Hi, I'd like a plywood walking robot kit in our range: a little character that children of seven and up build at home with household tools, then set walking with a clap. One clap should give about five seconds of walking, and then it stops by itself. The arms and head should move along as it goes, because that's what sells it on the shelf. It's a cheap gift, so every part has to earn its place. Plan on 10,000 kits a year.

It should stand no more than 200 mm tall, 120 mm wide and 130 mm long, and weigh under 200 g with its cells in. It runs on 3 V from ordinary AA cells (14.5 x 50.5 mm each), which must change without tools, and it should draw about 0.75 W while walking. On a smooth indoor floor I want at least 25 mm/s, or children lose interest. They'll also grab it by the head, so the neck has to take 40 N, whether pulled straight up or shoved forwards or backwards.

We're a laser shop that prints and cuts thin plywood. A slit has to open to at least 0.7 of the sheet's thickness at its widest, and we don't curve ply tighter than eight times its thickness. I'll pay for two small plastic moulds at most. We can also do a few minutes of soldering and pressing per kit before it goes in the box, but not more.

**Design reasoning**

## What the walk and the child ask for

Two AA cells in series give 3 V, and 0.75 W is then 0.25 A. I estimate 116 g for the robot and 48 g for the cells, so 164 g, or 1.6 N. Three cases size the structure:

- one crank lifts the whole robot at every step
- a child pulls or shoves the neck with 40 N, about 25 times the robot's weight
- a foot jams and the motor stalls, at up to 1 A

## One motor for legs, arms and head

A 48 to 1 gearmotor with a shaft out of both sides turns two crank discs, their pins half a turn apart. Each leg hangs on its pin, and a slot at its top rides on a fixed 2 mm rod 55 mm above the crank. The leg therefore lifts and swings in one movement. A pin behind the leg rocks the arm, which hangs on the same rod. The head is free to tip from side to side.

| Choice | Taken | Alternative | Why it loses |
|---|---|---|---|
| Drive | one gearmotor | one per leg | two 18.8 mm gearboxes need 37.6 mm in a 33.5 mm bay, and something must keep the legs in step |
| Motor's stance | upright | lying fore and aft | 70 mm of motor plus the 13.5 mm cell holder, gap and wall make a torso of about 88 mm over 90 mm feet |
| Crank throw | 5 mm | 10 mm | lifting takes 1.6 N x 10 mm = 16 mN·m, and the motor lasts at about 10 |
| Head's wall | 1.5 mm ply | 2.5 mm ply | its least inside radius is 20 mm, 22.5 outside, so two corners need 45 mm on a 41 mm head |

## Crank torque and step

Lifting takes 1.6 N x 5 mm = 8 mN·m. The motor gives 10 lasting and 40 at stall, so the lasting margin is thin, with the rest in reserve for a sticky step. The shaft runs in the gearbox's plain bores. A leg's load acts about 17 mm outside them, a moment of 27 N·mm.

At the sole the leg moves 5 + 33 x 5/55 = 8 mm each way. That makes 16 mm a step and 32 mm a turn. The rod travels 10 mm in a slot 21.5 mm long, so it never strikes the ends. The elbow's distance from the rod varies from 26.3 to 28.2 mm, so the arm has a short slot there too. The arm swings about 12° each way.

Each foot is 90 mm long with two 49 mm crossbars. Their inner ends stop 2.75 mm short of the robot's middle, so on one leg it tips towards the lifted foot, by up to about 10°. That is the waddle, which rocks the head.

## A torso built round the holder and the motor

The 32.5 mm cell holder sets the 33.5 mm bay. It stands open at the back, so the cells come out by hand, and its knife switch swings out through a notch in the side plate. In front of it come a partition, the gearmotor on its own cradle, a motor plate and the chest. The guide rod clears the end of the motor's shaft by 1 mm.

## A neck that has to rock but hold

The head swings on a 2 mm pin in two posts. Under the head, a disc lands on two cheeks at 6° to either side. When the body tips 10°, the head's weight lies 14.5 mm x sin 4° = 1.0 mm past the pin. Friction on the pin's 1 mm radius makes up for 0.5 mm of that at most, taking a coefficient of 0.5, so the head falls over by its own weight. With stops at 13° the tip would never bring it past upright. Above the pin each post keeps 5.85 mm of wood. In shear that gives 2 posts x 2 planes x 5.85 x 2.5 mm x 5 MPa = 290 N.

The posts are only 2.5 mm thick fore and aft, so a spine between them takes the shove. A hand on the head's middle shoves 14.5 mm above the pin. At the root of the spine's 10 mm tongue, that gives 40 N x (18.5 + 14.5) mm / 41.7 mm³ = 32 MPa, against about 50 for the ply. Where it is halved over the cross walls, the reaction is 40 x (28.6 + 14.5)/27.75 = 62 N on 8.25 x 2.5 mm, or 3.0 MPa in shear on average. The peak in a rectangular section is 1.5 times that, 4.5 MPa against about 5, too close to call on an estimated strength. The halving is the spine's tightest section, and it sets the roof 61 mm above the crank. A roof 4.5 mm lower would leave 3.75 mm of wood there, and a peak of 9.9 MPa.

## Laser first, two moulds

| Pieces | Material | Process | What it asks of the shape |
|---|---|---|---|
| 40 flat pieces | 2.5 mm plywood | laser, some printed first | slots 2.65 mm wide for 6 % thickness scatter; pressed tabs 0.2 mm longer than their slots |
| Head wall | 1.5 mm plywood | laser, then wrapped | 11 rows of slits at each corner |
| Crank discs | PP | injection moulding | 1° draft, cored hub, blind pin holes |
| Collars and sleeves | LDPE | injection moulding | one shape in two colours |
| Crank and elbow pins | C10C steel, nickel | cold heading | plain shank; a knurl on the crank pin's tip |
| Guide rod, neck pin | S235 wire, nickel | cut and chamfered | no heads or grooves |
| Sound board | FR4 | reflow, microphone by hand | all parts on one face |

At 10,000 kits a year the laser needs no tooling for any outline. The discs and collars need a springy grip that ply can't give, so the two moulds go there.

I buy the gearmotor, cell holder, microphone, plugs and sockets, capacitor, cable tie, screws and nuts. Sixteen tapping screws of one thread size close the wood.

## Clap, board and leads

The 24 x 40 mm board lies flat on the right side plate. The microphone hears through 4 mm holes in the motor plate and chest. A timer runs the motor for five seconds. It also mutes the amplifier during the run and for half a second after, so the robot doesn't start itself again. A resettable fuse guards the cells. This circuit isn't in the model yet: the board there carries only the microphone and two sockets.

Two leads come from the holder and two go to the motor. All stay inside the torso and none crosses a joint. The plugs have three and two poles, so they can't be swapped.

## What the shop does, what the child does

The shop solders the board and the motor's capacitor and leads, presses each leg's elbow pin in and its crank pin through into the disc, and sets two sleeves on the rod in a depth jig. Pressing the pins on the bench keeps that force out of the gears.

The builder then:

1. bolts the motor to the cradle and the holder to the partition
2. closes the torso round them, with the board laid in before the right side and its leads plugged in from above
3. adds floor, neck, roof and chest
4. passes the rod through, adds the other two sleeves, fits the feet's crossbars and pushes on the discs, with the shaft's far end backed
5. adds arms and collars, against a 0.25 mm strip of card that the shop cuts and packs in the box
6. builds the head, pins it on and screws the face over the pin
7. slides on the brackets and the wrench that decorates the back

For service, the face comes off with two screws. The neck pin then still sits tight in its hangers and ends 0.25 mm below the front's outer face, so taking the head off is awkward.

## Check against the brief

- **Height, 200 mm:** met, 172 mm to the antenna's tip with the crank at its highest.
- **Width, 120 mm:** met, 104 mm across the feet and about 110 mm when fully tipped.
- **Length, 130 mm:** met, 106 mm with the feet at full stride.
- **Mass, 200 g:** 164 g estimated; to be weighed.
- **Speed, 25 mm/s:** to be tested. Unloaded, 100 rpm gives 53 mm/s; at 8 of 40 mN·m it should drop to about 43.
- **3 V and 0.75 W:** 3 V met; the power is to be measured on the floor.
- **Clap and five seconds:** not shown; the circuit must be laid out, then tested in a noisy room.
- **Arms and head move:** arms met, about 12° each way. Head met by the sum, 6° to either side: the body's tip of about 10° takes its weight past the pin. It rocks less than stops at 13° would allow, and whether it falls over in time at every step is to be tested.
- **Neck, 40 N:** met by the sum for the posts, 290 N. Not shown for the spine in a shove, 4.5 MPa against about 5: the ply's shear strength must be measured, and the spine deepened if it is low. The rest is to be tested. An upward pull lifts the roof by the posts' feet, and in a forward shove the spine's rear end lifts against it with 62 N; only pressed tabs hold the roof down, and it needs screws if they slip.
- **Cells without tools:** met, they stand 2.75 mm out of the open back.
- **Two moulds:** met, one for discs and one for collars.
- **Slit and curve limits:** met at nominal thickness, with little or nothing to spare: slits of 1.1 mm against 1.05 in the head wall and 1.76 against 1.75 in the forked tabs, and a 12 mm inside radius against 12. Sheets 6 % thicker would need 1.11, 1.86 and 12.7 mm, so the buyer must say whether the limits go by nominal thickness; if not, slits and corners must grow. The nick in the wrench's jaw isn't in the model yet. It is to be printed on, because it is 1.1 mm wide and a cut in 2.5 mm ply needs 1.75.
- **Household tools and bench minutes:** to be tested with children and timed.
- **Cost:** not costed; laser time and bought parts must be priced. The wrench and its two brackets only decorate, so whether they earn their place is a question to the buyer.

Three weak spots stay open. The lasting torque margin is thin and leaves out friction, which must be worked out; the throw must shrink if the sum passes 10 mN·m. The tipping on one leg calls for longer crossbars if the robot falls. The gearmotor can lean nearly 2° on its two screws, and needs M3 screws with plain, glued nuts in its 3 mm holes if the legs bind; a tighter peg hole alone would still leave about 1.5°. The spine is relieved for that lean.

design.py (build123d, millimetres) builds the pieces and their assembly, and ends with product, the parts list, where each made piece names the folder of its shop programs. Part 1 of 2:

FILE: design.py
"""Clap-started plywood walker: one gearmotor, two crank-and-slot legs, two rocking arms and a wobbling head."""

import math

from build123d import *


# The robot's own frame lies on the crank axis: x to its right, y forward, z up.

# ---- Pose
CRANK_ANGLE = 160  # the left crank pin, from forward toward up
HEAD_LEAN = 6  # to either side, where the neck disc meets a cheek; well short of the body's tip of 10, so that the head falls over

# ---- Plywood and its joints
T = 2.5  # laser ply
GRIP = 0.2  # a pressed tab is so much longer than its slot, twice the laser's scatter
SLOT = T + 0.15  # a slot's width across the ply, whose thickness varies by 6 %
TAB_R = 0.6  # lead-in on the corners of tabs and the mouths of notches
PLAY = 0.25  # of slip fits, and of running gaps that a collar or pin sets
NECK_PLAY = 0.5  # of the neck's running gaps, which can't be set
PILOT = 1.76  # for a 2.2 tapping screw
CLEAR = 2.3  # a screw passes, a pin runs
WIRE = 2  # rod and pins
TIGHT = 1.9  # grips a pin

# ---- Torso
BAY = 33.5  # between the side plates
SIDE_X = BAY / 2 + T
REAR_Y, FRONT_Y = -29, 17
FLOOR_Z, ROOF_Z = -12.5, 61  # the roof leaves the neck spine its depth over partition and motor plate
TOP_Z = ROOF_Z + T
CORNER = 2
ROOF_TABS = [(-24.5, -18.5), (-5, FRONT_Y)]
FLOOR_TAB = (-6.5, 8)
PARTITION_Y, MOTOR_PLATE_Y = -14.5, 13.25  # the partition lies 2 off the gearbox, for the holder's nuts
PARTITION_TABS, PARTITION_TAB = (4.5, 41.5), 8
FORK, FORK_DEPTH = PILOT, 7.5  # slit in a tab that takes a screw
LEAD_NOTCH = (6.5, 9.5)  # in the partition's upper right corner
END_TAB_X, END_TAB = 7, 4.5  # of partition and motor plate, in floor and top
MOTOR_TAB_Z, MOTOR_TAB = 22.5, 18.5
CRADLE_TABS, CRADLE_TAB = (2, 13), 6
CRADLE_W, CRADLE_TOP, CRADLE_BORE = 24, 27, 10
CRADLE_HOLE = 2.7  # ISO 273 fine for M2.5; these two and the peg's slip fit set the gearmotor upright
CRADLE_HEEL = 18  # it meets the partition up to here, below the holder's nuts
HUB_HOLE = 9
LUG_SLOT = (4, 7)  # the gearbox's lug goes through, and stands 2 under the floor
LEVER_NOTCH_Z, LEVER_NOTCH = -5.25, (9.5, 3.5)
CHEST_SCREW_X, CHEST_SCREW_Z = 13.5, (-8, 52.5)
CHEST_SCREWS = [(s * CHEST_SCREW_X, z) for s in (-1, 1) for z in CHEST_SCREW_Z]
CHEST_TAB = 12  # of the floor plate; it and the neck spine's nose locate the chest
ROD_Z, ROD_L, ROD_HOLE = 55, 70, 2.1  # the rod clears the gearmotor's shaft end by 1

# ---- Wrench and brackets
BRACKET_X = 5.25
BRACKET_REAR, BRACKET_TOP, BRACKET_BOTTOM = -33.5, 84, 57.5
BRACKET_POST, BRACKET_TOE, BRACKET_FOOT_Z = -26.8, -21, 69
BRACKET_LAP = -25.5  # where the slots of bracket and top plate meet
WRENCH_Z, WRENCH_TAB, WRENCH_SLOT, WRENCH_SLOT_R = 77, 6, 6.4, 0.8  # the slot's round corners bite the tab
WRENCH_HEAD_X, WRENCH_HEAD_R, WRENCH_NOSE = -15.3, 8.8, -23.2
WRENCH_JAW, WRENCH_JAW_X, WRENCH_THROAT = 4.8, -16.5, -15.1
WRENCH_HANDLE, WRENCH_TAPER = 12, (10.7, 14)
WRENCH_EYE_X, WRENCH_EYE_R = 19.8, 3.9

# ---- Crank
THROW = 5
DISC_D, DISC_T = 25, 3
DISC_X = 23.7  # its outer face
DISC_WEB, DISC_RIM = 1.5, 1.4
DISC_RING_D, DISC_RING_H = 17.5, 3.9  # thrust ring, from the outer face
DISC_BOSS_D, DISC_BOSS_H = 4.4, 0.8
HUB_D, HUB_L = 8, 12.2
HUB_RECESS, HUB_RECESS_D = 3.5, 4.8  # cores the hub out
HUB_GRIP = 0.15  # across the shaft's flats, at the socket's floor
PIN_DEPTH = 3.9  # of the blind pin holes, whose floors stop the crank pin
PIN_HOLES = 2  # in line with the shaft's flats, so that the pins can be set opposite whichever is taken
DRAFT, FIT_DRAFT = 1, 0.55

# ---- Pins and collars
PIN_L, PIN_HEAD_D, PIN_HEAD_H = 11, 3.8, 0.8
CRANK_PIN_L = 9.5
PIN_KNURL = 3.6  # straight knurl on the crank pin's tip, inside the disc
COLLAR_D, COLLAR_L = 4.7, 2.6
COLLAR_BAND = [-0.04, 0.03]  # of the bore, which must still grip the thinnest wire
LEAD_IN = 0.3

# ---- Leg, from its crank pin
LEG_X = DISC_X + DISC_BOSS_H + PLAY  # its inner face
LEG_TOP, LEG_TOP_R = 68.5, 5
LEG_W, SHANK_W = 18.5, 11.5
SHANK = (11, 40.5)
SHANK_STEP = 3.5
LEG_SLOT = (43, 64.5)
ELBOW_PIN, LUG_R = (-26.3, 49.8), 4.5
LUG_EDGE, LUG_ROOT = (-15, 48), 57.5
SOLE = -33
FOOT_Y, FOOT_L, FOOT_H = 1, 90, 13.7
TOE_H, TOE_FLAT, TOE_RAMP, TOE_END_H = 17.2, 7, 3.3, 9.5
BAR_PITCH = 73

# ---- Crossbar, from the foot's outer face and the sole
BAR_OUT, BAR_OUT_H = 24.5, 6.7
BAR_IN, BAR_IN_H = 22, 4.2
BAR_POST, BAR_POST_H, BAR_GUSSET = 7.2, 16.5, (1.5, 2.6)
BAR_LUG, BAR_LUG_Z = 5.4, (6.4, 12.6)
BAR_SCREW_Z = 9

# ---- Arm, from its shoulder
ARM_X = LEG_X + T + PLAY  # its inner face
ELBOW, BEND, CLAW = (-28.5, -6), (-16.5, -29), (24.5, -29)
SHOULDER_R, ELBOW_R, BEND_R = 6.5, 6.8, 7
LIMB_W, LIMB_WAIST = 11, 8
FOREARM_W, WRIST_X = (9.4, 11.8), 13
CLAW_R, CLAW_BORE_R = 9.8, 5
FINGER_TIP, FINGER_R = (5.7, 4.5), 2
ELBOW_SLOT = (25.8, 28.6)  # centres of its ends, from the shoulder

# ---- Neck
HEAD_Y = -2.5
PIVOT_Z, PIVOT_DROP = 80.5, 14.5  # the pivot lies so far under the head's middle
NECK_GAP, CHEEK_L, CHEEK_R = 7, 24.5, 3
CHEEK_TABS = [(0, 6), (10.5, 3)]  # place and width
POST_Y, POST_TAIL = 6.25, 7  # the post's end lies so far over the pivot
POST_STEP, POST_FOOT = 12, 17  # its widths in the top plate and under it
NECK_FOOT_Z = 51  # where posts and spine end, over the motor
BOSS_WAY, ROD_WAY = (11, 1.5), 3.2  # the posts' relief for the motor's boss, and the spine's for the rod
SPINE_WAYS = [(14, BOSS_WAY[1]), (6, 2.5)]  # clear the motor's boss and shaft end, however it leans on its screws
SPINE_LAP = 52.75  # where its notches meet those of partition and motor plate
SPINE_SHOULDER, SPINE_FRONT = 62, 9
SPINE_NOSE, SPINE_HEEL = 4.5, 51.9  # the nose lies in the chest, the heel over the cell holder
SPINE_TAB_Z, SPINE_TAB = 69, 6  # in the posts
NECK_DISC_D = 25
NECK_WINDOW = (12, 2 * POST_Y + T + 2 * NECK_PLAY)
HANGER_Y = POST_Y + T + NECK_PLAY
HANGER_SEAT, HANGER_TAB, HANGER_PEG, HANGER_TOP, HANGER_R = 22, 16.4, 7, 5, 3
NIB_R, NIB_Y = 0.6, HANGER_Y + 0.5  # crush nibs in the neck disc's slots
NECK_PIN_L = 41  # shut in between the head's back and the face plate

# ---- Head, from its middle
HEAD_W, HEAD_H, WALL_L = 51, 41, 39
WALL_T, HEAD_R = 1.5, 13.5  # thinner ply: the laser's least slit is 0.7 thicknesses and the roll's least radius 8
SIDE_TAB, SEAM_TAB, SEAM = 6.8, 10, 0.1
SLITS = 11  # to each corner
SLIT_L, SLIT_BRIDGE = 32, 4.6
SLIT_TIP, SLIT_MID, SLIT_POINT = 0.5, 1.1, 0.4
EAR_W, EAR_H, EAR_R, EAR_TAB, EAR_LAYERS = 7.2, 16.3, 3.5, 8, 3
CAP_W, CAP_L, CAP_R, CAP_NOSE = 17, 19, 3, (10, 24)
CAP_SCREWS = [(5, -6.3), (-5, 6.3)]
LINER_W, LINER_Z = HEAD_W - 2 * HEAD_R, HEAD_H / 2 - WALL_T - T / 2  # seam plate and chin plate line the wall's top and floor
CHIN_TAB_X, CHIN_TAB = 9, 4  # in closed slots of the end plates; they take a pull on the head
ANTENNA_H, ANTENNA_BALL_R, ANTENNA_FOOT, ANTENNA_NECK, ANTENNA_TAB = 16, 3.9, 9.2, 5.6, 6
FACE_SCREWS = [(0, LINER_Z), (0, -LINER_Z)]
EYE_X, EYE_Z, EYE_D = 10, 6.5, 9
MOUTH_Z, MOUTH, MOUTH_PITCH = -7, (2.5, 8), 4.5

# ---- Sound board, from its middle; it lies flat on the right side plate, x to the rear and y up, and has all its parts on the inner face
BOARD_Y, BOARD_Z = (PARTITION_Y + MOTOR_PLATE_Y) / 2, 30  # in the torso
BOARD_W, BOARD_H, BOARD_T, BOARD_R = 24, 40, 1.2, 1
BOARD_TAB_L, REAR_BOARD_TAB, FRONT_BOARD_TAB = 2.75, (-6, 20), (11, 12)  # place and width, in notches of partition and motor plate
MIC_Y, MIC_D, MIC_H, MIC_PORT = -1, 6, 2.7, 4  # it lies at the front edge and hears through motor plate and chest
MIC_PITCH, MIC_PIN_D, MIC_BEND, MIC_FOOT = 2.54, 0.4, 1, 2  # its pins are cranked down to their pads
# JST PH side-entry headers for surface mounting: middle and poles. The supply's has three, so that the plugs can't be swapped.
SUPPLY_SOCKET, MOTOR_SOCKET, SOCKET_Y = (5.8, 3), (-6.8, 2), 14.8
PH_PITCH, PH_END, PH_HEEL, PH_MOUTH, PH_H, PH_PIN = 2, 2.95, 3.2, 4.4, 5.5, 0.5
PLUG_END, PLUG_T, PLUG_IN, PLUG_OUT, SOCKET_WALL = 1.9, 4.5, 5, 1.85, 0.5
LEAD_D = 0.9  # 28 AWG

# ---- Cell holder, from the middle of its back; takes two IEC R6 (AA) cells, 14.5 x 50.5
HOLDER_Z = 22.5
HOLDER_W, HOLDER_L, HOLDER_H = 32.5, 58, 13.5
HOLDER_FLOOR, HOLDER_END, HOLDER_SIDE, HOLDER_SIDE_H = 1.5, 1.5, 1.3, 11
HOLDER_LEVER_Z, HOLDER_SINK = 4, 0.2  # its sides are cut down for the lever; the screws' heads lie sunk
CELL_X, CELL_D = 7.5, 14.5
CELL_Z = HOLDER_FLOOR + CELL_D / 2
HOLDER_HOLES = (-16, -7.3, 0, 7.3, 16)
END_Y = HOLDER_L / 2 - HOLDER_END
RIVET_D, RIVET_HEAD_D, RIVET_HEAD_H = 3, 6, 0.8
SPRING_L, SPRING_TURNS, SPRING_R, SPRING_WIRE = 11.5, 5, (4.7, 2.2), 0.6  # solid at 2.7; the longest cell leaves it 3.3
LEVER_L, LEVER_W, LEVER_T = 29, 4.4, 0.4
TERMINAL_Y = PARTITION_Y - T / 2 - CELL_Z  # in the torso
LEVER_SHUT = math.degrees(math.asin((RIVET_D + LEVER_W) / 2 / (2 * CELL_X)))
LEVER_STOP = (SIDE_X - CELL_X, REAR_Y + LEVER_NOTCH[0] - TERMINAL_Y)  # the end of the left side plate's notch, from the lever's rivet
LEVER_SWING = 180 - LEVER_SHUT + math.degrees(math.atan2(LEVER_STOP[1], LEVER_STOP[0]) - math.asin(LEVER_W / 2 / math.hypot(*LEVER_STOP)))

# ---- TT gearmotor, 70 x 22.5 x 18.8, from its output axis, with the motor toward +x
BOX_W, BOX_T, BOX_NOSE, BOX_BACK, BOX_WALL = 22.5, 18.8, 11.3, 25.3, 1.3
BOX_LUG_X, BOX_COLLAR_X, BOX_COLLAR_T, BOX_HOOK_X = 14.3, 36, 17.4, 31
MOUNT_X, MOUNT_PITCH, MOUNT_HOLE = 20.5, 17.5, 3
PEG_X, PEG_D, PEG_H = 11, 4, 2
CASE_SCREWS = [(23, 5.3), (23, -5.3)]
SHAFT_D, SHAFT_FLAT, SHAFT_L = 5.4, 3.7, 36.8
CAN_D, CAN_FLAT, CAN_END, CAP_END, BOSS_END, BOSS_D, ROTOR_END = 20, 15, 45.5, 50, 52, 10, 53  # 130 motor
MOTOR_TAG_X, MOTOR_TAG_Y, TAG_EYE = 47.5, 5.5, 1.5
CAPACITOR_D, CAPACITOR_T, CAPACITOR_WIRE = 5, 2.4, 0.6
TIE_X, TIE_W, TIE_T, TIE_HEAD = 40, 2.5, 1, (5, 3.6, 4.7)
STRAP_W, STRAP_T = 7, 0.6
MODULE, PINION_TEETH, CROWN_TEETH = 0.5, 10, 24
SPUR_STAGES = [(9, 36), (20, 25), (9, 36)]  # 48 to 1 with the crown stage
IDLER_X = MODULE * sum(SPUR_STAGES[0]) / 2
CRADLE_X = -(BOX_T + T) / 2

# ---- Screws: thread and length
SHORT_SCREW, MIDDLE_SCREW, LONG_SCREW = (2.2, 3), (2.2, 6.5), (2.2, 9.5)
EAR_SCREW = (2.2, 7)  # flat-ended: its thread reaches into the last layer, and its end stays inside
HOLDER_SCREW, CASE_SCREW, MOTOR_SCREW = (2, 5), (1.7, 12), (2.5, 25)
SCREW_HEAD = 1.9  # thread diameters to a head diameter
NUT_FLATS, NUT_BODY, NUT_H = 5, 2, 2.75  # ISO 10511 M2.5; an M3 x 25 would end short of its lock nut's ring
THIN_NUT_FLATS, THIN_NUT_H = 4, 1  # ISO 4035 M2

ON_BASE = (Align.CENTER, Align.CENTER, Align.MIN)
MIC_WAY = (BAY / 2 - BOARD_T - MIC_D / 2, BOARD_Z + MIC_Y)  # the microphone's axis, in the torso
CHEEK_X = NECK_GAP / 2 + T
NECK_SEAT = HEAD_H / 2 + T - PIVOT_DROP  # the neck disc's underside, below the pivot
CHEEK_TOP = PIVOT_Z - (NECK_SEAT + CHEEK_X * math.sin(math.radians(HEAD_LEAN))) / math.cos(math.radians(HEAD_LEAN))


def span(x0, x1, y0, y1):
    """The corners of a rectangle, counter-clockwise."""
    (x0, x1), (y0, y1) = sorted((x0, x1)), sorted((y0, y1))
    return [(x0, y0), (x1, y0), (x1, y1), (x0, y1)]


def near(sketch, *points):
    """The sketch's corners nearest to the points."""
    return [sketch.vertices().sort_by_distance((*p, 0))[0] for p in points]


def both_sides(half):
    """An outline from its right half, given from the bottom up."""
    return half + [(-x, y) for x, y in reversed(half) if x]


# ---------------------------------------------------------------- Torso


def make_side_plate():
    with BuildPart() as side:
        with BuildSketch() as outline:
            Polygon(span(REAR_Y, FRONT_Y, FLOOR_Z, ROOF_Z), align=None)
            for rear, front in ROOF_TABS:
                Polygon(span(rear, front, ROOF_Z, TOP_Z), align=None)
            Polygon(span(*FLOOR_TAB, FLOOR_Z - T, FLOOR_Z), align=None)
            fillet(near(outline, *[(y, TOP_Z) for y in (*ROOF_TABS[0], ROOF_TABS[1][0])], *[(y, FLOOR_Z - T) for y in FLOOR_TAB]), TAB_R)
            with Locations((REAR_Y, LEVER_NOTCH_Z)):
                RectangleRounded(2 * LEVER_NOTCH[0], LEVER_NOTCH[1], 1.2, mode=Mode.SUBTRACT)
            fillet(near(outline, (REAR_Y, FLOOR_Z), *[(REAR_Y, LEVER_NOTCH_Z + s * LEVER_NOTCH[1] / 2) for s in (-1, 1)]), 1.2)
            with Locations(*[(PARTITION_Y, z) for z in PARTITION_TABS]):
                Rectangle(SLOT, PARTITION_TAB - GRIP, mode=Mode.SUBTRACT)
            with Locations((MOTOR_PLATE_Y, MOTOR_TAB_Z)):
                Rectangle(SLOT, MOTOR_TAB - GRIP, mode=Mode.SUBTRACT)
            Circle(HUB_HOLE / 2, mode=Mode.SUBTRACT)
            with Locations((0, ROD_Z)):
                Circle(ROD_HOLE / 2, mode=Mode.SUBTRACT)
        extrude(amount=T)
    return side.part


def cross_wall(side_tabs, side_tab, board_tab):
    """What partition and motor plate share: tabs for sides, floor and top, slots for the cradle, and notches for neck spine and board."""
    middle, width = BOARD_Z + board_tab[0], board_tab[1] + PLAY
    with BuildSketch() as wall:
        Polygon(span(-BAY / 2, BAY / 2, FLOOR_Z, ROOF_Z), align=None)
        with Locations(*[(0, z) for z in side_tabs]):
            RectangleRounded(2 * SIDE_X, side_tab, TAB_R)
        with Locations(*[(s * END_TAB_X, z) for s in (-1, 1) for z in (FLOOR_Z, ROOF_Z)]):
            RectangleRounded(END_TAB, 2 * T, TAB_R)
        with Locations(*[(CRADLE_X, z) for z in CRADLE_TABS]):
            Rectangle(SLOT, CRADLE_TAB - GRIP, mode=Mode.SUBTRACT)
        with Locations((0, ROOF_Z)):
            Rectangle(T - GRIP, 2 * (ROOF_Z - SPINE_LAP), mode=Mode.SUBTRACT)
        with Locations((BAY / 2, middle)):
            Rectangle(2 * BOARD_T + PLAY, width, mode=Mode.SUBTRACT)
        fillet(near(wall, *[p for s in (-1, 1) for p in ((s * T / 2, ROOF_Z), (BAY / 2, middle + s * width / 2))]), TAB_R)
    return wall.sketch


def make_partition():
    with BuildPart() as partition:
        with BuildSketch():
            add(cross_wall(PARTITION_TABS, PARTITION_TAB, REAR_BOARD_TAB))
            with Locations((-SIDE_X, PARTITION_TABS[1]), (SIDE_X, PARTITION_TABS[1])):
                SlotOverall(2 * FORK_DEPTH, FORK, mode=Mode.SUBTRACT)
            with Locations((BAY / 2, ROOF_Z)):
                RectangleRounded(2 * LEAD_NOTCH[0], 2 * LEAD_NOTCH[1], CORNER, mode=Mode.SUBTRACT)
            with Locations((-CELL_X, HOLDER_Z), (CELL_X, HOLDER_Z)):
                Circle(CLEAR / 2, mode=Mode.SUBTRACT)
        extrude(amount=T)
    return partition.part


def make_motor_plate():
    with BuildPart() as plate:
        with BuildSketch():
            add(cross_wall([MOTOR_TAB_Z], MOTOR_TAB, FRONT_BOARD_TAB))
            with Locations(*CHEST_SCREWS):
                Circle(PILOT / 2, mode=Mode.SUBTRACT)
            with Locations(MIC_WAY):
                Circle(MIC_PORT / 2, mode=Mode.SUBTRACT)
        extrude(amount=T)
    return plate.part


def make_motor_cradle():
    with BuildPart() as cradle:
        with BuildSketch():
            Polygon(span(-CRADLE_W / 2, CRADLE_W / 2, FLOOR_Z, CRADLE_TOP), align=None)
            Polygon(span(PARTITION_Y + T / 2, 0, FLOOR_Z, CRADLE_HEEL), align=None)
            with Locations(*[((PARTITION_Y + MOTOR_PLATE_Y) / 2, z) for z in CRADLE_TABS]):
                RectangleRounded(MOTOR_PLATE_Y - PARTITION_Y + T, CRADLE_TAB, TAB_R)
            Circle(CRADLE_BORE / 2, mode=Mode.SUBTRACT)
            with Locations((-MOUNT_PITCH / 2, MOUNT_X), (MOUNT_PITCH / 2, MOUNT_X)):  # TT gearmotor pattern
                Circle(CRADLE_HOLE / 2, mode=Mode.SUBTRACT)
            with Locations((0, PEG_X)):
                Circle((PEG_D + PLAY) / 2, mode=Mode.SUBTRACT)
        extrude(amount=T)
    return cradle.part


def deck():
    """What floor and top share: the outline, and slots for partition and motor plate."""
    with BuildSketch() as plate:
        Polygon(span(-SIDE_X, SIDE_X, REAR_Y, FRONT_Y), align=None)
        fillet(plate.vertices().group_by(Axis.Y)[0], CORNER)
        with Locations(*[(s * END_TAB_X, y) for s in (-1, 1) for y in (PARTITION_Y, MOTOR_PLATE_Y)]):
            Rectangle(END_TAB - GRIP, SLOT, mode=Mode.SUBTRACT)
    return plate.sketch


def make_floor_plate():
    with BuildPart() as floor:
        with BuildSketch():
            add(deck())
            for s in (-1, 1):
                Polygon(span(s * (SIDE_X - SLOT), s * SIDE_X, FLOOR_TAB[0] - PLAY / 2, FLOOR_TAB[1] + PLAY / 2), align=None, mode=Mode.SUBTRACT)
            with Locations((0, FRONT_Y + T)):
                RectangleRounded(CHEST_TAB, T + 2 * TAB_R, TAB_R, align=(Align.CENTER, Align.MAX))
            Rectangle(*LUG_SLOT, mode=Mode.SUBTRACT)
        extrude(amount=T)
    return floor.part


def make_top_plate():
    with BuildPart() as top:
        with BuildSketch() as outline:
            add(deck())
            for s in (-1, 1):
                Polygon(span(s * (SIDE_X - SLOT), s * SIDE_X, ROOF_TABS[0][0] - PLAY / 2, ROOF_TABS[0][1] + PLAY / 2), align=None, mode=Mode.SUBTRACT)
                Polygon(span(s * (SIDE_X - SLOT), s * SIDE_X, ROOF_TABS[1][0] - PLAY / 2, FRONT_Y), align=None, mode=Mode.SUBTRACT)
            with Locations((-BRACKET_X, REAR_Y), (BRACKET_X, REAR_Y)):
                Rectangle(T - GRIP, 2 * (BRACKET_LAP - REAR_Y), mode=Mode.SUBTRACT)
            fillet(near(outline, *[(s * BRACKET_X + e * T / 2, REAR_Y) for s in (-1, 1) for e in (-1, 1)]), 0.8)
            for y, width in CHEEK_TABS:
                with Locations(*[(s * (NECK_GAP + T) / 2, HEAD_Y + y) for s in (-1, 1)]):
                    Rectangle(SLOT, width - GRIP, mode=Mode.SUBTRACT)
            with Locations((0, HEAD_Y - POST_Y), (0, HEAD_Y + POST_Y)):
                Rectangle(POST_STEP - GRIP, SLOT, mode=Mode.SUBTRACT)
            Polygon(span(-SLOT / 2, SLOT / 2, HEAD_Y - POST_Y, SPINE_FRONT + PLAY / 2), align=None, mode=Mode.SUBTRACT)
        extrude(amount=T)
    return top.part


def make_chest_plate():
    with BuildPart() as chest:
        with BuildSketch() as outline:
            Polygon(span(-SIDE_X, SIDE_X, FLOOR_Z - T, TOP_Z), align=None)
            fillet(outline.vertices(), 1)
            with Locations((0, FLOOR_Z - T)):
                Rectangle(CHEST_TAB + PLAY, 2 * SLOT, mode=Mode.SUBTRACT)
            with Locations((0, NECK_FOOT_Z + SPINE_NOSE / 2)):
                Rectangle(SLOT, SPINE_NOSE - GRIP, mode=Mode.SUBTRACT)
            with Locations(*CHEST_SCREWS):
                Circle(CLEAR / 2, mode=Mode.SUBTRACT)
            with Locations(MIC_WAY):
                Circle(MIC_PORT / 2, mode=Mode.SUBTRACT)
        extrude(amount=T)
    return chest.part


def make_wrench_bracket():
    with BuildPart() as bracket:
        with BuildSketch() as outline:
            Polygon((BRACKET_REAR, BRACKET_BOTTOM), (BRACKET_TOE - CORNER, BRACKET_BOTTOM), (BRACKET_TOE - CORNER, TOP_Z), (BRACKET_TOE, TOP_Z),
                    (BRACKET_TOE, BRACKET_FOOT_Z), (BRACKET_POST - 0.7, BRACKET_FOOT_Z + 1), (BRACKET_POST, WRENCH_Z), (BRACKET_POST, BRACKET_TOP),
                    (BRACKET_REAR, BRACKET_TOP), align=None)
            fillet(near(outline, (BRACKET_POST, BRACKET_FOOT_Z)), 3.5)
            fillet(near(outline, (BRACKET_TOE, BRACKET_FOOT_Z), (BRACKET_POST, BRACKET_TOP)), CORNER)
            fillet(near(outline, (BRACKET_REAR, BRACKET_BOTTOM), (BRACKET_TOE, BRACKET_BOTTOM)), 1.2)
            Polygon(span(BRACKET_LAP, BRACKET_TOE, TOP_Z - SLOT, TOP_Z), align=None, mode=Mode.SUBTRACT)
            fillet(near(outline, (BRACKET_TOE - CORNER, ROOF_Z), (BRACKET_TOE, TOP_Z)), TAB_R)
            with Locations((BRACKET_REAR, WRENCH_Z)):
                RectangleRounded(2 * T, WRENCH_TAB, TAB_R)
        extrude(amount=T)
    return bracket.part


def make_wrench():
    with BuildPart() as wrench:
        with BuildSketch() as outline:
            edge = [(WRENCH_HEAD_X, WRENCH_HANDLE / 2), (WRENCH_TAPER[0], WRENCH_HANDLE / 2), (WRENCH_TAPER[1], WRENCH_EYE_R), (WRENCH_EYE_X, WRENCH_EYE_R)]
            Polygon([(x, -y) for x, y in edge] + edge[::-1], align=None)
            with Locations((WRENCH_HEAD_X, 0)):
                Circle(WRENCH_HEAD_R)
            with Locations((WRENCH_EYE_X, 0)):
                Circle(WRENCH_EYE_R)
                Circle(CLEAR / 2, mode=Mode.SUBTRACT)
            mouth = WRENCH_HEAD_X - WRENCH_HEAD_R
            Polygon(span(mouth, WRENCH_NOSE, -WRENCH_HEAD_R, WRENCH_HEAD_R), align=None, mode=Mode.SUBTRACT)
            Polygon((mouth, -WRENCH_JAW / 2), (WRENCH_JAW_X, -WRENCH_JAW / 2), (WRENCH_THROAT, 0), (WRENCH_JAW_X, WRENCH_JAW / 2), (mouth, WRENCH_JAW / 2),
                    align=None, mode=Mode.SUBTRACT)
            fillet(near(outline, (WRENCH_NOSE, -WRENCH_JAW / 2), (WRENCH_NOSE, WRENCH_JAW / 2)), 0.8)
            with GridLocations(2 * BRACKET_X, 0, 2, 1):
                RectangleRounded(SLOT, WRENCH_SLOT, WRENCH_SLOT_R, mode=Mode.SUBTRACT)
        extrude(amount=T)
    return wrench.part


# ---------------------------------------------------------------- Legs and arms


def make_leg():
    half, shank = LEG_W / 2, SHANK_W / 2
    instep, bar, end = SOLE + FOOT_H, BAR_PITCH / 2, FOOT_L / 2
    with BuildPart() as leg:
        with BuildSketch() as outline:
            Polygon(both_sides([(half, instep), (half, SHANK[0] - SHANK_STEP), (shank, SHANK[0]), (shank, SHANK[1])]), align=None)
            Polygon((-shank, SHANK[1]), (shank, SHANK[1]), (half, SHANK[1] + SHANK_STEP), (half, LEG_TOP), (-half, LEG_TOP), (-half, LUG_ROOT),
                    (ELBOW_PIN[0], ELBOW_PIN[1] + LUG_R), (ELBOW_PIN[0], LUG_EDGE[1]), LUG_EDGE, align=None)
            with Locations(ELBOW_PIN):
                Circle(LUG_R)
                Circle(TIGHT / 2, mode=Mode.SUBTRACT)
            fillet(near(outline, (-half, LEG_TOP), (half, LEG_TOP)), LEG_TOP_R)
            toe = [(end, SOLE), (end, SOLE + TOE_END_H + 1.5), (bar + TOE_FLAT / 2, SOLE + TOE_H), (bar - TOE_FLAT / 2, SOLE + TOE_H), (bar - TOE_FLAT / 2 - TOE_RAMP, instep)]
            Polygon([(FOOT_Y + y, z) for y, z in both_sides(toe)], align=None)
            fillet(near(outline, *[(FOOT_Y + y, z) for y, z in both_sides(toe[1:2])]), 6)
            fillet(near(outline, *[(FOOT_Y + y, z) for y, z in both_sides(toe[2:])]), CORNER)
            for y in (FOOT_Y - bar, FOOT_Y + bar):
                Polygon(span(y - SLOT / 2, y + SLOT / 2, SOLE, SOLE + BAR_IN_H), align=None, mode=Mode.SUBTRACT)
                Polygon(span(y - SLOT / 2, y + SLOT / 2, SOLE + BAR_LUG_Z[0] + GRIP / 2, SOLE + BAR_LUG_Z[1] - GRIP / 2), align=None, mode=Mode.SUBTRACT)
            Circle(CLEAR / 2, mode=Mode.SUBTRACT)
            with Locations((0, sum(LEG_SLOT) / 2)):
                SlotOverall(LEG_SLOT[1] - LEG_SLOT[0], CLEAR, rotation=90, mode=Mode.SUBTRACT)
        extrude(amount=T)
    return leg.part


BAR_SCREW = (-T - SHORT_SCREW[0] * SCREW_HEAD / 2, BAR_SCREW_Z)  # its head stands against the foot and locks the bar


def make_crossbar():
    with BuildPart() as bar:
        with BuildSketch() as outline:
            tips = [(BAR_OUT, BAR_OUT_H), (BAR_POST, BAR_POST_H), (-T - BAR_LUG, BAR_LUG_Z[1]), (-T - BAR_IN, BAR_IN_H)]
            heels = [(BAR_OUT, 0), (-T - BAR_LUG, BAR_LUG_Z[0]), (-T - BAR_IN, 0)]
            Polygon(heels[2], heels[0], tips[0], (BAR_POST + BAR_GUSSET[0], BAR_OUT_H), (BAR_POST, BAR_OUT_H + BAR_GUSSET[1]), tips[1], (0, BAR_POST_H),
                    (0, BAR_LUG_Z[1]), tips[2], heels[1], (0, BAR_LUG_Z[0]), (0, BAR_IN_H), tips[3], align=None)
            fillet(near(outline, *tips), CORNER)
            fillet(near(outline, *heels), 0.8)
            with Locations(BAR_SCREW):
                Circle(PILOT / 2, mode=Mode.SUBTRACT)
        extrude(amount=T)
    return bar.part


def limb(start, end):
    """A bar between two knuckles, drawn in where it meets them."""
    way = (Vector(end) - Vector(start)).normalized()
    across = Vector(-way.Y, way.X)
    edge = [(Vector(start) + way * 4, LIMB_WAIST), (Vector(start) + way * 7.5, LIMB_W), (Vector(end) - way * 7.5, LIMB_W), (Vector(end) - way * 4, LIMB_WAIST)]
    return [p - across * w / 2 for p, w in edge] + [p + across * w / 2 for p, w in reversed(edge)]


def make_arm():
    elbow = Vector(ELBOW).normalized()
    with BuildPart() as arm:
        with BuildSketch() as outline:
            for centre, radius in (((0, 0), SHOULDER_R), (ELBOW, ELBOW_R), (BEND, BEND_R), (CLAW, CLAW_R)):
                with Locations(centre):
                    Circle(radius)
            Polygon(limb((0, 0), ELBOW), align=None)
            Polygon(limb(ELBOW, BEND), align=None)
            edge = [(BEND[0], FOREARM_W[0]), (WRIST_X - 1, FOREARM_W[1]), (WRIST_X, LIMB_WAIST), (CLAW[0], LIMB_WAIST)]
            Polygon([(x, BEND[1] - w / 2) for x, w in edge] + [(x, BEND[1] + w / 2) for x, w in reversed(edge)], align=None)
            fillet(near(outline, *[(WRIST_X - 1, BEND[1] + s * FOREARM_W[1] / 2) for s in (-1, 1)]), CORNER)
            Polygon(span(CLAW[0], CLAW[0] + CLAW_R, CLAW[1] - CLAW_R, CLAW[1] + CLAW_R), align=None, mode=Mode.SUBTRACT)
            with Locations(CLAW):
                Circle(CLAW_BORE_R, mode=Mode.SUBTRACT)
                for s in (-1, 1):
                    tip, rim = Vector(FINGER_TIP[0], s * FINGER_TIP[1]), Vector(FINGER_R, 0)
                    finger = [Vector(0, s * CLAW_BORE_R), tip + rim.rotate(Axis.Z, -s * 117), tip + rim.rotate(Axis.Z, s * 58), Vector(0, s * CLAW_R)]
                    Polygon(finger[::s], align=None)
                    with Locations(tip):
                        Circle(FINGER_R)
            Circle(CLEAR / 2, mode=Mode.SUBTRACT)
            SlotCenterPoint(elbow * sum(ELBOW_SLOT) / 2, elbow * ELBOW_SLOT[1], CLEAR, mode=Mode.SUBTRACT)
        extrude(amount=T)
    return arm.part


# ---------------------------------------------------------------- Neck and head


def make_neck_cheek():
    with BuildPart() as cheek:
        with BuildSketch() as outline:
            Polygon(span(-CHEEK_L / 2, CHEEK_L / 2, TOP_Z, CHEEK_TOP), align=None)
            fillet(outline.vertices().group_by(Axis.Y)[-1], CHEEK_R)
            for y, width in CHEEK_TABS:
                with Locations((y, TOP_Z)):
                    RectangleRounded(width, 2 * T, TAB_R)
        extrude(amount=T)
    return cheek.part


def make_neck_spine():
    """It bridges partition and motor plate, and its tongue backs the two posts fore and aft."""
    heel, nose, tongue = PARTITION_Y - 3 * T / 2, FRONT_Y + T, POST_Y - T / 2
    with BuildPart() as spine:
        with BuildSketch() as outline:
            Polygon((heel, SPINE_HEEL), (PARTITION_Y, SPINE_HEEL), (PARTITION_Y, NECK_FOOT_Z), (nose, NECK_FOOT_Z), (nose, NECK_FOOT_Z + SPINE_NOSE),
                    (FRONT_Y, NECK_FOOT_Z + SPINE_NOSE), (FRONT_Y, ROOF_Z), (heel, ROOF_Z), align=None)
            Polygon(span(HEAD_Y - tongue - T, SPINE_FRONT, ROOF_Z, SPINE_SHOULDER), align=None)
            Polygon(span(HEAD_Y - tongue, HEAD_Y + tongue, SPINE_SHOULDER, PIVOT_Z - WIRE / 2 - NECK_PLAY), align=None)
            with Locations((HEAD_Y, SPINE_TAB_Z)):
                RectangleRounded(2 * POST_Y + T, SPINE_TAB, TAB_R)
            with Locations((PARTITION_Y, NECK_FOOT_Z), (MOTOR_PLATE_Y, NECK_FOOT_Z)):
                Rectangle(SLOT, 2 * (SPINE_LAP - NECK_FOOT_Z), mode=Mode.SUBTRACT)
            fillet(outline.vertices().group_by(Axis.X)[-1] + near(outline, (SPINE_FRONT, SPINE_SHOULDER)), TAB_R)
            with Locations((0, NECK_FOOT_Z)):
                for width, depth in SPINE_WAYS:
                    RectangleRounded(width, 2 * depth, TAB_R, mode=Mode.SUBTRACT)
                SlotCenterPoint((0, 0), (0, ROD_Z - NECK_FOOT_Z), ROD_WAY, mode=Mode.SUBTRACT)
        extrude(amount=T)
    return spine.part


def make_neck_post():
    """It straddles the spine and takes its tab; its feet lie under the top plate."""
    with BuildPart() as post:
        with BuildSketch() as outline:
            Polygon(both_sides([(POST_FOOT / 2, NECK_FOOT_Z), (POST_FOOT / 2, ROOF_Z), (POST_STEP / 2, ROOF_Z), (POST_STEP / 2, TOP_Z),
                                (NECK_GAP / 2, TOP_Z), (NECK_GAP / 2, PIVOT_Z + POST_TAIL)]), align=None)
            fillet(outline.vertices().group_by(Axis.Y)[-1], CORNER)
            fillet(near(outline, *both_sides([(POST_STEP / 2, TOP_Z)])), TAB_R)
            with Locations((0, NECK_FOOT_Z)):
                RectangleRounded(BOSS_WAY[0], 2 * BOSS_WAY[1], TAB_R, mode=Mode.SUBTRACT)
                Rectangle(SLOT, 2 * (SPINE_SHOULDER - NECK_FOOT_Z) + PLAY, mode=Mode.SUBTRACT)
            with Locations((0, SPINE_TAB_Z)):
                Rectangle(SLOT, SPINE_TAB - GRIP, mode=Mode.SUBTRACT)
            with Locations((0, PIVOT_Z)):
                Circle(CLEAR / 2, mode=Mode.SUBTRACT)
        extrude(amount=T)
    return post.part


def make_neck_hanger():
    """It sits on the chin plate; its tab goes through that and the wall, and its peg into the neck disc."""
    seat, floor = T / 2 - LINER_Z, -HEAD_H / 2
    with BuildPart() as hanger:
        with BuildSketch() as outline:
            Polygon(both_sides([(HANGER_PEG / 2, floor - T), (HANGER_PEG / 2, floor), (HANGER_TAB / 2, floor), (HANGER_TAB / 2, seat),
                                (HANGER_SEAT / 2, seat), (HANGER_SEAT / 2, HANGER_TOP - PIVOT_DROP)]), align=None)
            fillet(outline.vertices().group_by(Axis.Y)[-1], HANGER_R)
            fillet(near(outline, *both_sides([(HANGER_PEG / 2, floor - T), (HANGER_TAB / 2, floor)])), TAB_R)
            with Locations((0, -PIVOT_DROP)):
                Circle(TIGHT / 2, mode=Mode.SUBTRACT)
        extrude(amount=T)
    return hanger.part


def neck_way(tab, play=-GRIP):
    """The posts' window, and a slot at each end of it for a hanger's tab of this width."""
    with BuildSketch() as way:
        Rectangle(*NECK_WINDOW)
        with GridLocations(0, 2 * HANGER_Y, 1, 2):
            Rectangle(tab + play, SLOT)
    return way.sketch


def make_neck_disc():
    """Its rim is too narrow for a pressed tab: the slots clear the hangers' pegs, and only the nibs grip them."""
    with BuildPart() as disc:
        with BuildSketch():
            Circle(NECK_DISC_D / 2)
            add(neck_way(HANGER_PEG, PLAY), mode=Mode.SUBTRACT)
            with GridLocations(HANGER_PEG - GRIP + 2 * NIB_R, 2 * NIB_Y, 2, 2):
                Circle(NIB_R)
        extrude(amount=T)
    return disc.part


def slit_outlines(index):
    """Corners (along the head, across the slit) of one row of the living hinge: a long slit, or two from the edges."""
    if index % 2 == 0:
        end = SLIT_L / 2
        return [both_sides([(0, -SLIT_MID / 2), (end - SLIT_POINT, -SLIT_TIP / 2), (end, 0), (end - SLIT_POINT, SLIT_TIP / 2), (0, SLIT_MID / 2)])]
    end = SLIT_BRIDGE / 2
    edge = [(end, 0), (end + SLIT_POINT, -SLIT_TIP / 2), (WALL_L / 2, -SLIT_MID / 2), (WALL_L / 2, SLIT_MID / 2), (end + SLIT_POINT, SLIT_TIP / 2)]
    return [edge, [(-y, -w) for y, w in edge]]


def make_head_wall():
    with BuildPart() as wall:
        with BuildSketch(Plane.XZ):
            RectangleRounded(HEAD_W, HEAD_H, HEAD_R)
            RectangleRounded(HEAD_W - 2 * WALL_T, HEAD_H - 2 * WALL_T, HEAD_R - WALL_T, mode=Mode.SUBTRACT)
        extrude(amount=WALL_L / 2, both=True)
        with BuildSketch(Plane.YZ.offset(-HEAD_W / 2), Plane.YZ.offset(HEAD_W / 2 - WALL_T)):  # tabs for the end plates
            RectangleRounded(WALL_L + 2 * T, SIDE_TAB, TAB_R)
        extrude(amount=WALL_T)
        with BuildSketch(Plane.XY.offset(-HEAD_H / 2), Plane.XY.offset(HEAD_H / 2 - WALL_T)):
            RectangleRounded(SEAM_TAB, WALL_L + 2 * T, TAB_R)
        extrude(amount=WALL_T)
        with BuildSketch():  # the seam, the antenna's way, and the screws that close the seam
            Rectangle(SEAM, 2 * WALL_L)
            Rectangle(ANTENNA_TAB + PLAY, T + PLAY)
            with Locations(*CAP_SCREWS):
                Circle(PILOT / 2)
        extrude(amount=HEAD_H, mode=Mode.SUBTRACT)
        extrude(neck_way(HANGER_TAB), amount=-HEAD_H, mode=Mode.SUBTRACT)
        Box(2 * HEAD_W, (EAR_LAYERS - 1) * T + SLOT, EAR_TAB - GRIP, mode=Mode.SUBTRACT)
        for quarter, (sx, sz) in enumerate([(1, 1), (-1, 1), (-1, -1), (1, -1)]):
            centre = (sx * (HEAD_W / 2 - HEAD_R), 0, sz * (HEAD_H / 2 - HEAD_R))
            for index in range(SLITS):
                angle = math.radians(90 * (quarter + (index + 0.5) / SLITS))
                with BuildSketch(Plane(centre, x_dir=(0, 1, 0), z_dir=(math.cos(angle), 0, math.sin(angle))).offset(HEAD_R - 2 * WALL_T)):
                    for corners in slit_outlines(index):
                        Polygon(corners, align=None)
            extrude(amount=3 * WALL_T, mode=Mode.SUBTRACT)
    return wall.part


def head_end():
    """The outline of the head's end plates, notched for the tabs of wall, seam plate and chin plate."""
    with BuildSketch() as end:
        RectangleRounded(HEAD_W, HEAD_H, HEAD_R)
        with GridLocations(HEAD_W - WALL_T, 0, 2, 1):
            Rectangle(WALL_T, SIDE_TAB - GRIP, mode=Mode.SUBTRACT)
        with GridLocations(0, HEAD_H, 1, 2):  # deep enough for the thin wall and its liner
            Rectangle(SEAM_TAB - GRIP, 2 * (WALL_T + T), mode=Mode.SUBTRACT)
        with Locations((-CHIN_TAB_X, -LINER_Z), (CHIN_TAB_X, -LINER_Z)):
            Rectangle(CHIN_TAB + PLAY, SLOT, mode=Mode.SUBTRACT)
    return end.sketch


def make_head_back():
    with BuildPart() as back:
        extrude(head_end(), amount=T)
    return back.part


def make_head_front():
    with BuildPart() as front:
        with BuildSketch():
            add(head_end())
            SlotCenterPoint((0, -LINER_Z), (0, -PIVOT_DROP), CLEAR, mode=Mode.SUBTRACT)  # the neck pin's way in
        extrude(amount=T)
    return front.part


def make_face_plate():
    with BuildPart() as face:
        with BuildSketch():
            RectangleRounded(HEAD_W, HEAD_H, HEAD_R)
            with Locations(*FACE_SCREWS):
                Circle(CLEAR / 2, mode=Mode.SUBTRACT)
            with Locations((-EYE_X, EYE_Z), (EYE_X, EYE_Z)):
                Circle(EYE_D / 2, mode=Mode.SUBTRACT)
            with Locations((0, MOUTH_Z)):
                with GridLocations(MOUTH_PITCH, 0, 5, 1):
                    SlotOverall(MOUTH[1], MOUTH[0], rotation=90, mode=Mode.SUBTRACT)
        extrude(amount=T)
    return face.part


def make_ear_layer():
    with BuildPart() as ear:
        with BuildSketch() as outline:
            Rectangle(EAR_W, EAR_H, align=(Align.MIN, Align.CENTER))
            fillet(outline.vertices().group_by(Axis.X)[-1], EAR_R)
            RectangleRounded(2 * T, EAR_TAB, TAB_R)
            with Locations((EAR_W / 2, 0)):
                Circle(PILOT / 2, mode=Mode.SUBTRACT)
        extrude(amount=T)
    return ear.part


def make_antenna_base():
    with BuildPart() as base:
        with BuildSketch():
            RectangleRounded(CAP_W, CAP_L, CAP_R)
            RectangleRounded(*CAP_NOSE, CAP_R)
            Rectangle(ANTENNA_TAB - GRIP, SLOT, mode=Mode.SUBTRACT)
            with Locations(*CAP_SCREWS):
                Circle(CLEAR / 2, mode=Mode.SUBTRACT)
        extrude(amount=T)
    return base.part


def liner():
    """What seam plate and chin plate share: a tab in each end plate, the front one forked for a face screw."""
    with BuildSketch() as plate:
        Rectangle(LINER_W, WALL_L)
        RectangleRounded(SEAM_TAB, WALL_L + 2 * T, TAB_R)
        with Locations((0, WALL_L / 2 + T)):
            SlotOverall(2 * FORK_DEPTH, FORK, rotation=90, mode=Mode.SUBTRACT)
    return plate.sketch


def make_seam_plate():
    """It backs the wall's two ends and takes the antenna base's screws."""
    with BuildPart() as plate:
        with BuildSketch():
            add(liner())
            Rectangle(ANTENNA_TAB - GRIP, SLOT, mode=Mode.SUBTRACT)
            with Locations(*CAP_SCREWS):
                Circle(PILOT / 2, mode=Mode.SUBTRACT)
        extrude(amount=T)
    return plate.part


def make_chin_plate():
    """It backs the wall's floor, and leads the hangers' load into the end plates."""
    with BuildPart() as plate:
        with BuildSketch():
            add(liner())
            with GridLocations(2 * CHIN_TAB_X, 0, 2, 1):
                RectangleRounded(CHIN_TAB, WALL_L + 2 * T, TAB_R)
            add(neck_way(HANGER_TAB), mode=Mode.SUBTRACT)
        extrude(amount=T)
    return plate.part


def make_antenna():
    ball, root = ANTENNA_H - ANTENNA_BALL_R, -2 * T - WALL_T
    with BuildPart() as antenna:
        with BuildSketch() as outline:
            neck = ball - math.sqrt(ANTENNA_BALL_R**2 - ANTENNA_NECK**2 / 4)
            Polygon(both_sides([(ANTENNA_TAB / 2, root), (ANTENNA_TAB / 2, 0), (ANTENNA_FOOT / 2, 0), (ANTENNA_NECK / 2, neck), (0, ball)]), align=None)
            fillet(outline.vertices().group_by(Axis.Y)[0], TAB_R)
            with Locations((0, ball)):
                Circle(ANTENNA_BALL_R)
        extrude(amount=T)
    return antenna.part


# ---------------------------------------------------------------- Sound board

MIC_PADS = [(MIC_H + MIC_BEND + MIC_FOOT / 2 - BOARD_W / 2, MIC_Y + s * MIC_PITCH / 2) for s in (1, -1)]


def make_sound_board():
    tabs = [(1, *REAR_BOARD_TAB), (-1, *FRONT_BOARD_TAB)]
    with BuildPart() as board:
        with BuildSketch() as outline:
            RectangleRounded(BOARD_W, BOARD_H, BOARD_R)
            for s, middle, width in tabs:
                with Locations((s * BOARD_W / 2, middle)):
                    RectangleRounded(2 * BOARD_TAB_L, width, TAB_R)
            fillet(near(outline, *[(s * BOARD_W / 2, middle + e * width / 2) for s, middle, width in tabs for e in (-1, 1)]), TAB_R)
        extrude(amount=BOARD_T)
    return board.part

# ---------------------------------------------------------------- Moulded and steel pieces

HUB_SOCKET = DISC_X - SHAFT_L / 2  # its floor, from the disc's outer face; the shaft's end stops on it


def make_crank_disc():
    """The outer face lies on z = 0; the hub points to -z."""
    lean, taper = math.tan(math.radians(DRAFT)), PIN_DEPTH / 2 * math.tan(math.radians(FIT_DRAFT))
    rim, ring, hub, recess = DISC_D / 2, DISC_RING_D / 2, HUB_D / 2, HUB_RECESS_D / 2
    with BuildPart() as disc:
        with BuildSketch(Plane.XZ) as section:
            Polygon((0, 0), (0, -HUB_L), (hub - lean * (HUB_L - DISC_WEB), -HUB_L), (hub, -DISC_WEB), (ring - DISC_RIM, -DISC_WEB),
                    (ring - DISC_RIM + lean * DISC_T, -DISC_RING_H), (ring - lean * DISC_T, -DISC_RING_H), (ring, -DISC_WEB), (rim - DISC_RIM, -DISC_WEB),
                    (rim - DISC_RIM + lean * DISC_WEB, -DISC_T), (rim - lean * DISC_T, -DISC_T), (rim, 0), align=None)
            fillet(near(section, *[(r, -DISC_WEB) for r in (hub, ring - DISC_RIM, ring, rim - DISC_RIM)]), 0.4)
        revolve(axis=Axis.Z)
        with PolarLocations(THROW, 4):
            Cone(DISC_BOSS_D / 2, DISC_BOSS_D / 2 - 0.1, DISC_BOSS_H, align=ON_BASE)
        with Locations((0, 0, -DISC_RING_H)):
            with PolarLocations(THROW, PIN_HOLES):
                Cone(DISC_BOSS_D / 2 - 0.4, DISC_BOSS_D / 2 - 0.3, DISC_RING_H - DISC_WEB / 2, align=ON_BASE)
        with Locations((0, 0, DISC_BOSS_H - PIN_DEPTH)):
            with PolarLocations(THROW, PIN_HOLES):
                Cone(TIGHT / 2 - taper, TIGHT / 2 + taper, PIN_DEPTH, align=ON_BASE, mode=Mode.SUBTRACT)
        with Locations((0, 0, DISC_BOSS_H - LEAD_IN)):
            with PolarLocations(THROW, PIN_HOLES):
                Cone(TIGHT / 2, TIGHT / 2 + LEAD_IN, LEAD_IN, align=ON_BASE, mode=Mode.SUBTRACT)
        with Locations((0, 0, -HUB_RECESS)):
            Cone(recess - lean * HUB_RECESS, recess, HUB_RECESS, align=ON_BASE, mode=Mode.SUBTRACT)
        fillet(disc.edges(Select.LAST).sort_by(Axis.Z)[0], 0.5)
        with BuildSketch(Plane.XY.offset(-HUB_SOCKET)):  # socket for the TT gearmotor's 5.4 x 3.7 shaft
            Circle(SHAFT_D / 2)
            Rectangle(2 * SHAFT_D, SHAFT_FLAT - HUB_GRIP, mode=Mode.INTERSECT)
        extrude(amount=HUB_SOCKET - HUB_L, taper=-FIT_DRAFT, mode=Mode.SUBTRACT)
        mouth = min(disc.faces().sort_by(Axis.Z)[0].wires(), key=lambda wire: wire.length)
        chamfer(mouth.edges(), LEAD_IN)
    return disc.part


def make_collar():
    """A soft ring that grips the 2 mm wire."""
    with BuildPart() as collar:
        Cone(COLLAR_D / 2, COLLAR_D / 2 - COLLAR_L * math.tan(math.radians(DRAFT)), COLLAR_L, align=ON_BASE)
        fillet(collar.edges().sort_by(Axis.Z)[-1], 0.4)
        Hole(TIGHT / 2)
        Cone(TIGHT / 2 + LEAD_IN, TIGHT / 2, LEAD_IN, align=ON_BASE, mode=Mode.SUBTRACT)
    return collar.part


def wire_pin(length):
    with BuildPart() as pin:
        Cylinder(WIRE / 2, length)
        chamfer(pin.edges().filter_by(GeomType.CIRCLE), LEAD_IN)
    return pin.part


def make_guide_rod():
    return wire_pin(ROD_L)


def make_neck_pin():
    return wire_pin(NECK_PIN_L)


def pin_with_head(length):
    """The head's underside lies on z = 0; the shank points to -z."""
    with BuildPart() as pin:
        Cylinder(PIN_HEAD_D / 2, PIN_HEAD_H, align=ON_BASE)
        fillet(pin.edges().sort_by(Axis.Z)[-1], 0.3)
        with Locations((0, 0, -length)):
            Cylinder(WIRE / 2, length, align=ON_BASE)
        chamfer(pin.edges().sort_by(Axis.Z)[0], LEAD_IN)
    return pin.part


def make_headed_pin():
    return pin_with_head(PIN_L)


def make_crank_pin():
    return pin_with_head(CRANK_PIN_L)


# ---------------------------------------------------------------- Bought: screws, microphone, plugs


def cross_recess(d):
    with BuildSketch() as cross:
        Rectangle(1.1 * d, 0.25 * d)
        Rectangle(0.25 * d, 1.1 * d)
    return cross.sketch


def make_pan_screw(d, length, pointed=True):
    head, high = d * SCREW_HEAD / 2, 0.83 * d
    tip, point = (0.1 * d, 0.8 * d) if pointed else (0.38 * d, 0.12 * d)
    with BuildPart() as screw:
        with BuildSketch(Plane.XZ) as section:
            Polygon((0, -length), (tip, -length), (d / 2, point - length), (d / 2, 0), (head, 0), (head, high), (0, high), align=None)
            fillet(near(section, (head, high)), 0.55 * high)
        revolve(axis=Axis.Z)
        extrude(Pos(0, 0, high) * cross_recess(d), amount=-0.6 * high, mode=Mode.SUBTRACT)
    return screw.part


def make_countersunk_screw(d, length):
    head = d * SCREW_HEAD / 2
    with BuildPart() as screw:
        with BuildSketch(Plane.XZ):
            Polygon((0, -length), (0.4 * d, -length), (d / 2, 0.1 * d - length), (d / 2, d / 2 - head), (head, 0), (0, 0), align=None)
        revolve(axis=Axis.Z)
        extrude(cross_recess(d), amount=-0.35 * d, mode=Mode.SUBTRACT)
    return screw.part


def make_holder_nut():
    with BuildPart() as nut:
        with BuildSketch():
            RegularPolygon(THIN_NUT_FLATS / 2, 6, major_radius=False)
        extrude(amount=THIN_NUT_H)
        Hole(HOLDER_SCREW[0] / 2)
    return nut.part


def make_motor_nut():
    with BuildPart() as nut:
        with BuildSketch():
            RegularPolygon(NUT_FLATS / 2, 6, major_radius=False)
        extrude(amount=NUT_BODY)
        Cylinder(NUT_FLATS / 2 - 0.15, NUT_H, align=ON_BASE)  # holds the nylon ring
        fillet(nut.edges().sort_by(Axis.Z)[-1], 0.4)
        Hole(MOTOR_SCREW[0] / 2)
    return nut.part


def make_microphone():
    """It faces +z, and its pins are cranked toward +x, onto the board."""
    foot = (MIC_D - MIC_PIN_D) / 2
    with BuildPart() as microphone:
        Cylinder(MIC_D / 2, MIC_H, align=ON_BASE)
        fillet(microphone.edges().sort_by(Axis.Z)[-1], 0.25)
        with Locations((0, 0, MIC_H)):
            Cylinder(MIC_PORT / 2, 0.2, align=ON_BASE)  # dust cloth
        for y in (-MIC_PITCH / 2, MIC_PITCH / 2):
            with BuildLine() as pin:
                FilletPolyline((0, y, 0), (0, y, -MIC_BEND), (foot, y, -MIC_BEND), (foot, y, -MIC_BEND - MIC_FOOT), radius=MIC_PIN_D)
            with BuildSketch():
                with Locations((0, y)):
                    Circle(MIC_PIN_D / 2)
            sweep(path=pin.line)
    return microphone.part


def plug_section(poles, play=0):
    """The plug's body and key, across its way in."""
    half = (poles - 1) * PH_PITCH / 2 + PLUG_END - SOCKET_WALL
    with BuildSketch(Plane.XZ.offset(-PH_MOUTH)) as section:
        Polygon(span(-half, half, SOCKET_WALL, PLUG_T), align=None)
        Polygon(span(-PH_PITCH / 2, PH_PITCH / 2, SOCKET_WALL, SOCKET_WALL + PLUG_T + play), align=None)
    return section.sketch


def socket_pins(poles):
    with BuildSketch(Plane.XZ.offset(PLUG_IN - PH_MOUTH)) as pins:
        with Locations((0, PH_H / 2)):
            with GridLocations(PH_PITCH, 0, poles, 1):
                Circle(PH_PIN / 2)
    return pins.sketch


def make_socket(poles):
    """It lies on z = 0, its row of pins along x and its mouth toward +y."""
    half = (poles - 1) * PH_PITCH / 2 + PH_END
    with BuildPart() as header:
        with BuildSketch():
            Polygon(span(-half, half, -PH_HEEL, PH_MOUTH), align=None)
        extrude(amount=PH_H)
        extrude(plug_section(poles, SOCKET_WALL), amount=PLUG_IN, mode=Mode.SUBTRACT)
        extrude(socket_pins(poles), amount=1 - PLUG_IN)
    return header.part


def make_plug(poles):
    with BuildPart() as plug:
        extrude(plug_section(poles), amount=PLUG_IN)
        with Locations((0, PH_MOUTH + PLUG_OUT / 2, PH_H / 2)):
            Box((poles - 1) * PH_PITCH + 2 * PLUG_END, PLUG_OUT, PLUG_T)
        extrude(socket_pins(poles), amount=-PLUG_IN, mode=Mode.SUBTRACT)
    return plug.part


# ---------------------------------------------------------------- Bought: cell holder with knife switch


def make_holder_tray():
    with BuildPart() as tray:
        with BuildSketch():
            RectangleRounded(HOLDER_W, HOLDER_L, 1)
        extrude(amount=HOLDER_H)
        fillet(tray.edges().filter_by(Axis.X).group_by(Axis.Z)[-1], 0.3)
        with Locations((0, 0, HOLDER_FLOOR)):
            Box(HOLDER_W - 2 * HOLDER_SIDE, 2 * END_Y, HOLDER_H, align=ON_BASE, mode=Mode.SUBTRACT)
        with Locations((0, 0, HOLDER_SIDE_H)):
            Box(2 * HOLDER_W, 2 * END_Y, HOLDER_H, align=ON_BASE, mode=Mode.SUBTRACT)
        with Locations((0, 0, HOLDER_SIDE_H / 2)):  # room for fingers
            Box(2 * HOLDER_W, 15, HOLDER_H, align=ON_BASE, mode=Mode.SUBTRACT)
        with Locations((0, 2 - END_Y, HOLDER_LEVER_Z), (0, END_Y - 2, HOLDER_LEVER_Z)):
            Box(2 * HOLDER_W, 4, HOLDER_H, align=ON_BASE, mode=Mode.SUBTRACT)
        with BuildSketch(Plane.XZ):  # the end walls' corners are round
            Polygon(span(-HOLDER_W, HOLDER_W, HOLDER_SIDE_H, 2 * HOLDER_H), align=None)
            RectangleRounded(HOLDER_W, 2 * HOLDER_H, HOLDER_H - HOLDER_SIDE_H, mode=Mode.SUBTRACT)
        extrude(amount=HOLDER_L, both=True, mode=Mode.SUBTRACT)
        with Locations(*[(0, y, HOLDER_FLOOR) for y in (-22, -11.6, 11.6, 22)]):  # fins between the cells
            Box(0.8, 5, 4, align=ON_BASE)
        with BuildSketch(Plane.XY.offset(HOLDER_FLOOR)):  # sunk beds show which way the cells lie
            for s in (-1, 1):
                with Locations((s * CELL_X, 0)):
                    Rectangle(8.5, 19)
                    with Locations((0, s * 10.5)):
                        Rectangle(4, 3)
                    with Locations((0, s * 19.5)):
                        Circle(2.5)
        extrude(amount=-0.15, mode=Mode.SUBTRACT)
        with BuildSketch():
            with Locations(*[(0, y) for y in HOLDER_HOLES]):
                Circle(1.5)
            with Locations((-CELL_X, 2.5 - END_Y), (CELL_X, 2.5 - END_Y)):
                SlotOverall(7.5, 1.8)
        extrude(amount=HOLDER_FLOOR, mode=Mode.SUBTRACT)
        with Locations((-CELL_X, 0, HOLDER_FLOOR), (CELL_X, 0, HOLDER_FLOOR)):
            CounterSinkHole(CLEAR / 2, HOLDER_SCREW[0] * SCREW_HEAD / 2 + HOLDER_SINK, counter_sink_angle=90)
        with BuildSketch(Plane.XZ):
            with Locations((-CELL_X, CELL_Z), (CELL_X, CELL_Z)):
                Circle(RIVET_D / 2)
        extrude(amount=HOLDER_L, both=True, mode=Mode.SUBTRACT)
    return tray.part


def make_holder_rivet():
    """An eyelet through an end wall, whose inner face lies on z = 0. Its head stands a lever's thickness off the wall."""
    with BuildPart() as rivet:
        with BuildSketch(Plane.XZ) as section:
            top, tail = LEVER_T + RIVET_HEAD_H, -HOLDER_END
            Polygon((0.8, tail - 0.4), (RIVET_HEAD_D / 2 - 0.5, tail - 0.4), (RIVET_HEAD_D / 2 - 0.5, tail), (RIVET_D / 2, tail), (RIVET_D / 2, LEVER_T),
                    (RIVET_HEAD_D / 2, LEVER_T), (RIVET_HEAD_D / 2, top), (0.8, top), align=None)
            fillet(near(section, (RIVET_HEAD_D / 2, top), (0.8, top)), 0.5)
        revolve(axis=Axis.Z)
    return rivet.part


def make_holder_spring():
    coil = Helix(SPRING_L / SPRING_TURNS, SPRING_L, SPRING_R[0], center=(0, 0, LEVER_T + SPRING_WIRE / 2),
                 cone_angle=-math.degrees(math.atan((SPRING_R[0] - SPRING_R[1]) / SPRING_L)))
    with BuildPart() as spring:
        with BuildSketch(Plane(coil @ 0, z_dir=coil % 0)):
            Circle(SPRING_WIRE / 2)
        sweep(path=coil, is_frenet=True)
        with Locations((0, 0, LEVER_T)):  # the end turns, clinched to the eyelet; the lever shuts beneath them
            Cylinder(SPRING_R[0] + SPRING_WIRE, SPRING_WIRE * 1.2, align=ON_BASE)
            Cylinder(RIVET_HEAD_D / 2, SPRING_WIRE * 1.2, align=ON_BASE, mode=Mode.SUBTRACT)
    return spring.part


def make_switch_lever():
    with BuildPart() as lever:
        with BuildSketch():
            SlotCenterPoint((LEVER_L / 2, 0), (LEVER_L, 0), LEVER_W)
            Circle(RIVET_HEAD_D / 2)
            Circle(RIVET_D / 2, mode=Mode.SUBTRACT)
        extrude(amount=LEVER_T)
    return lever.part
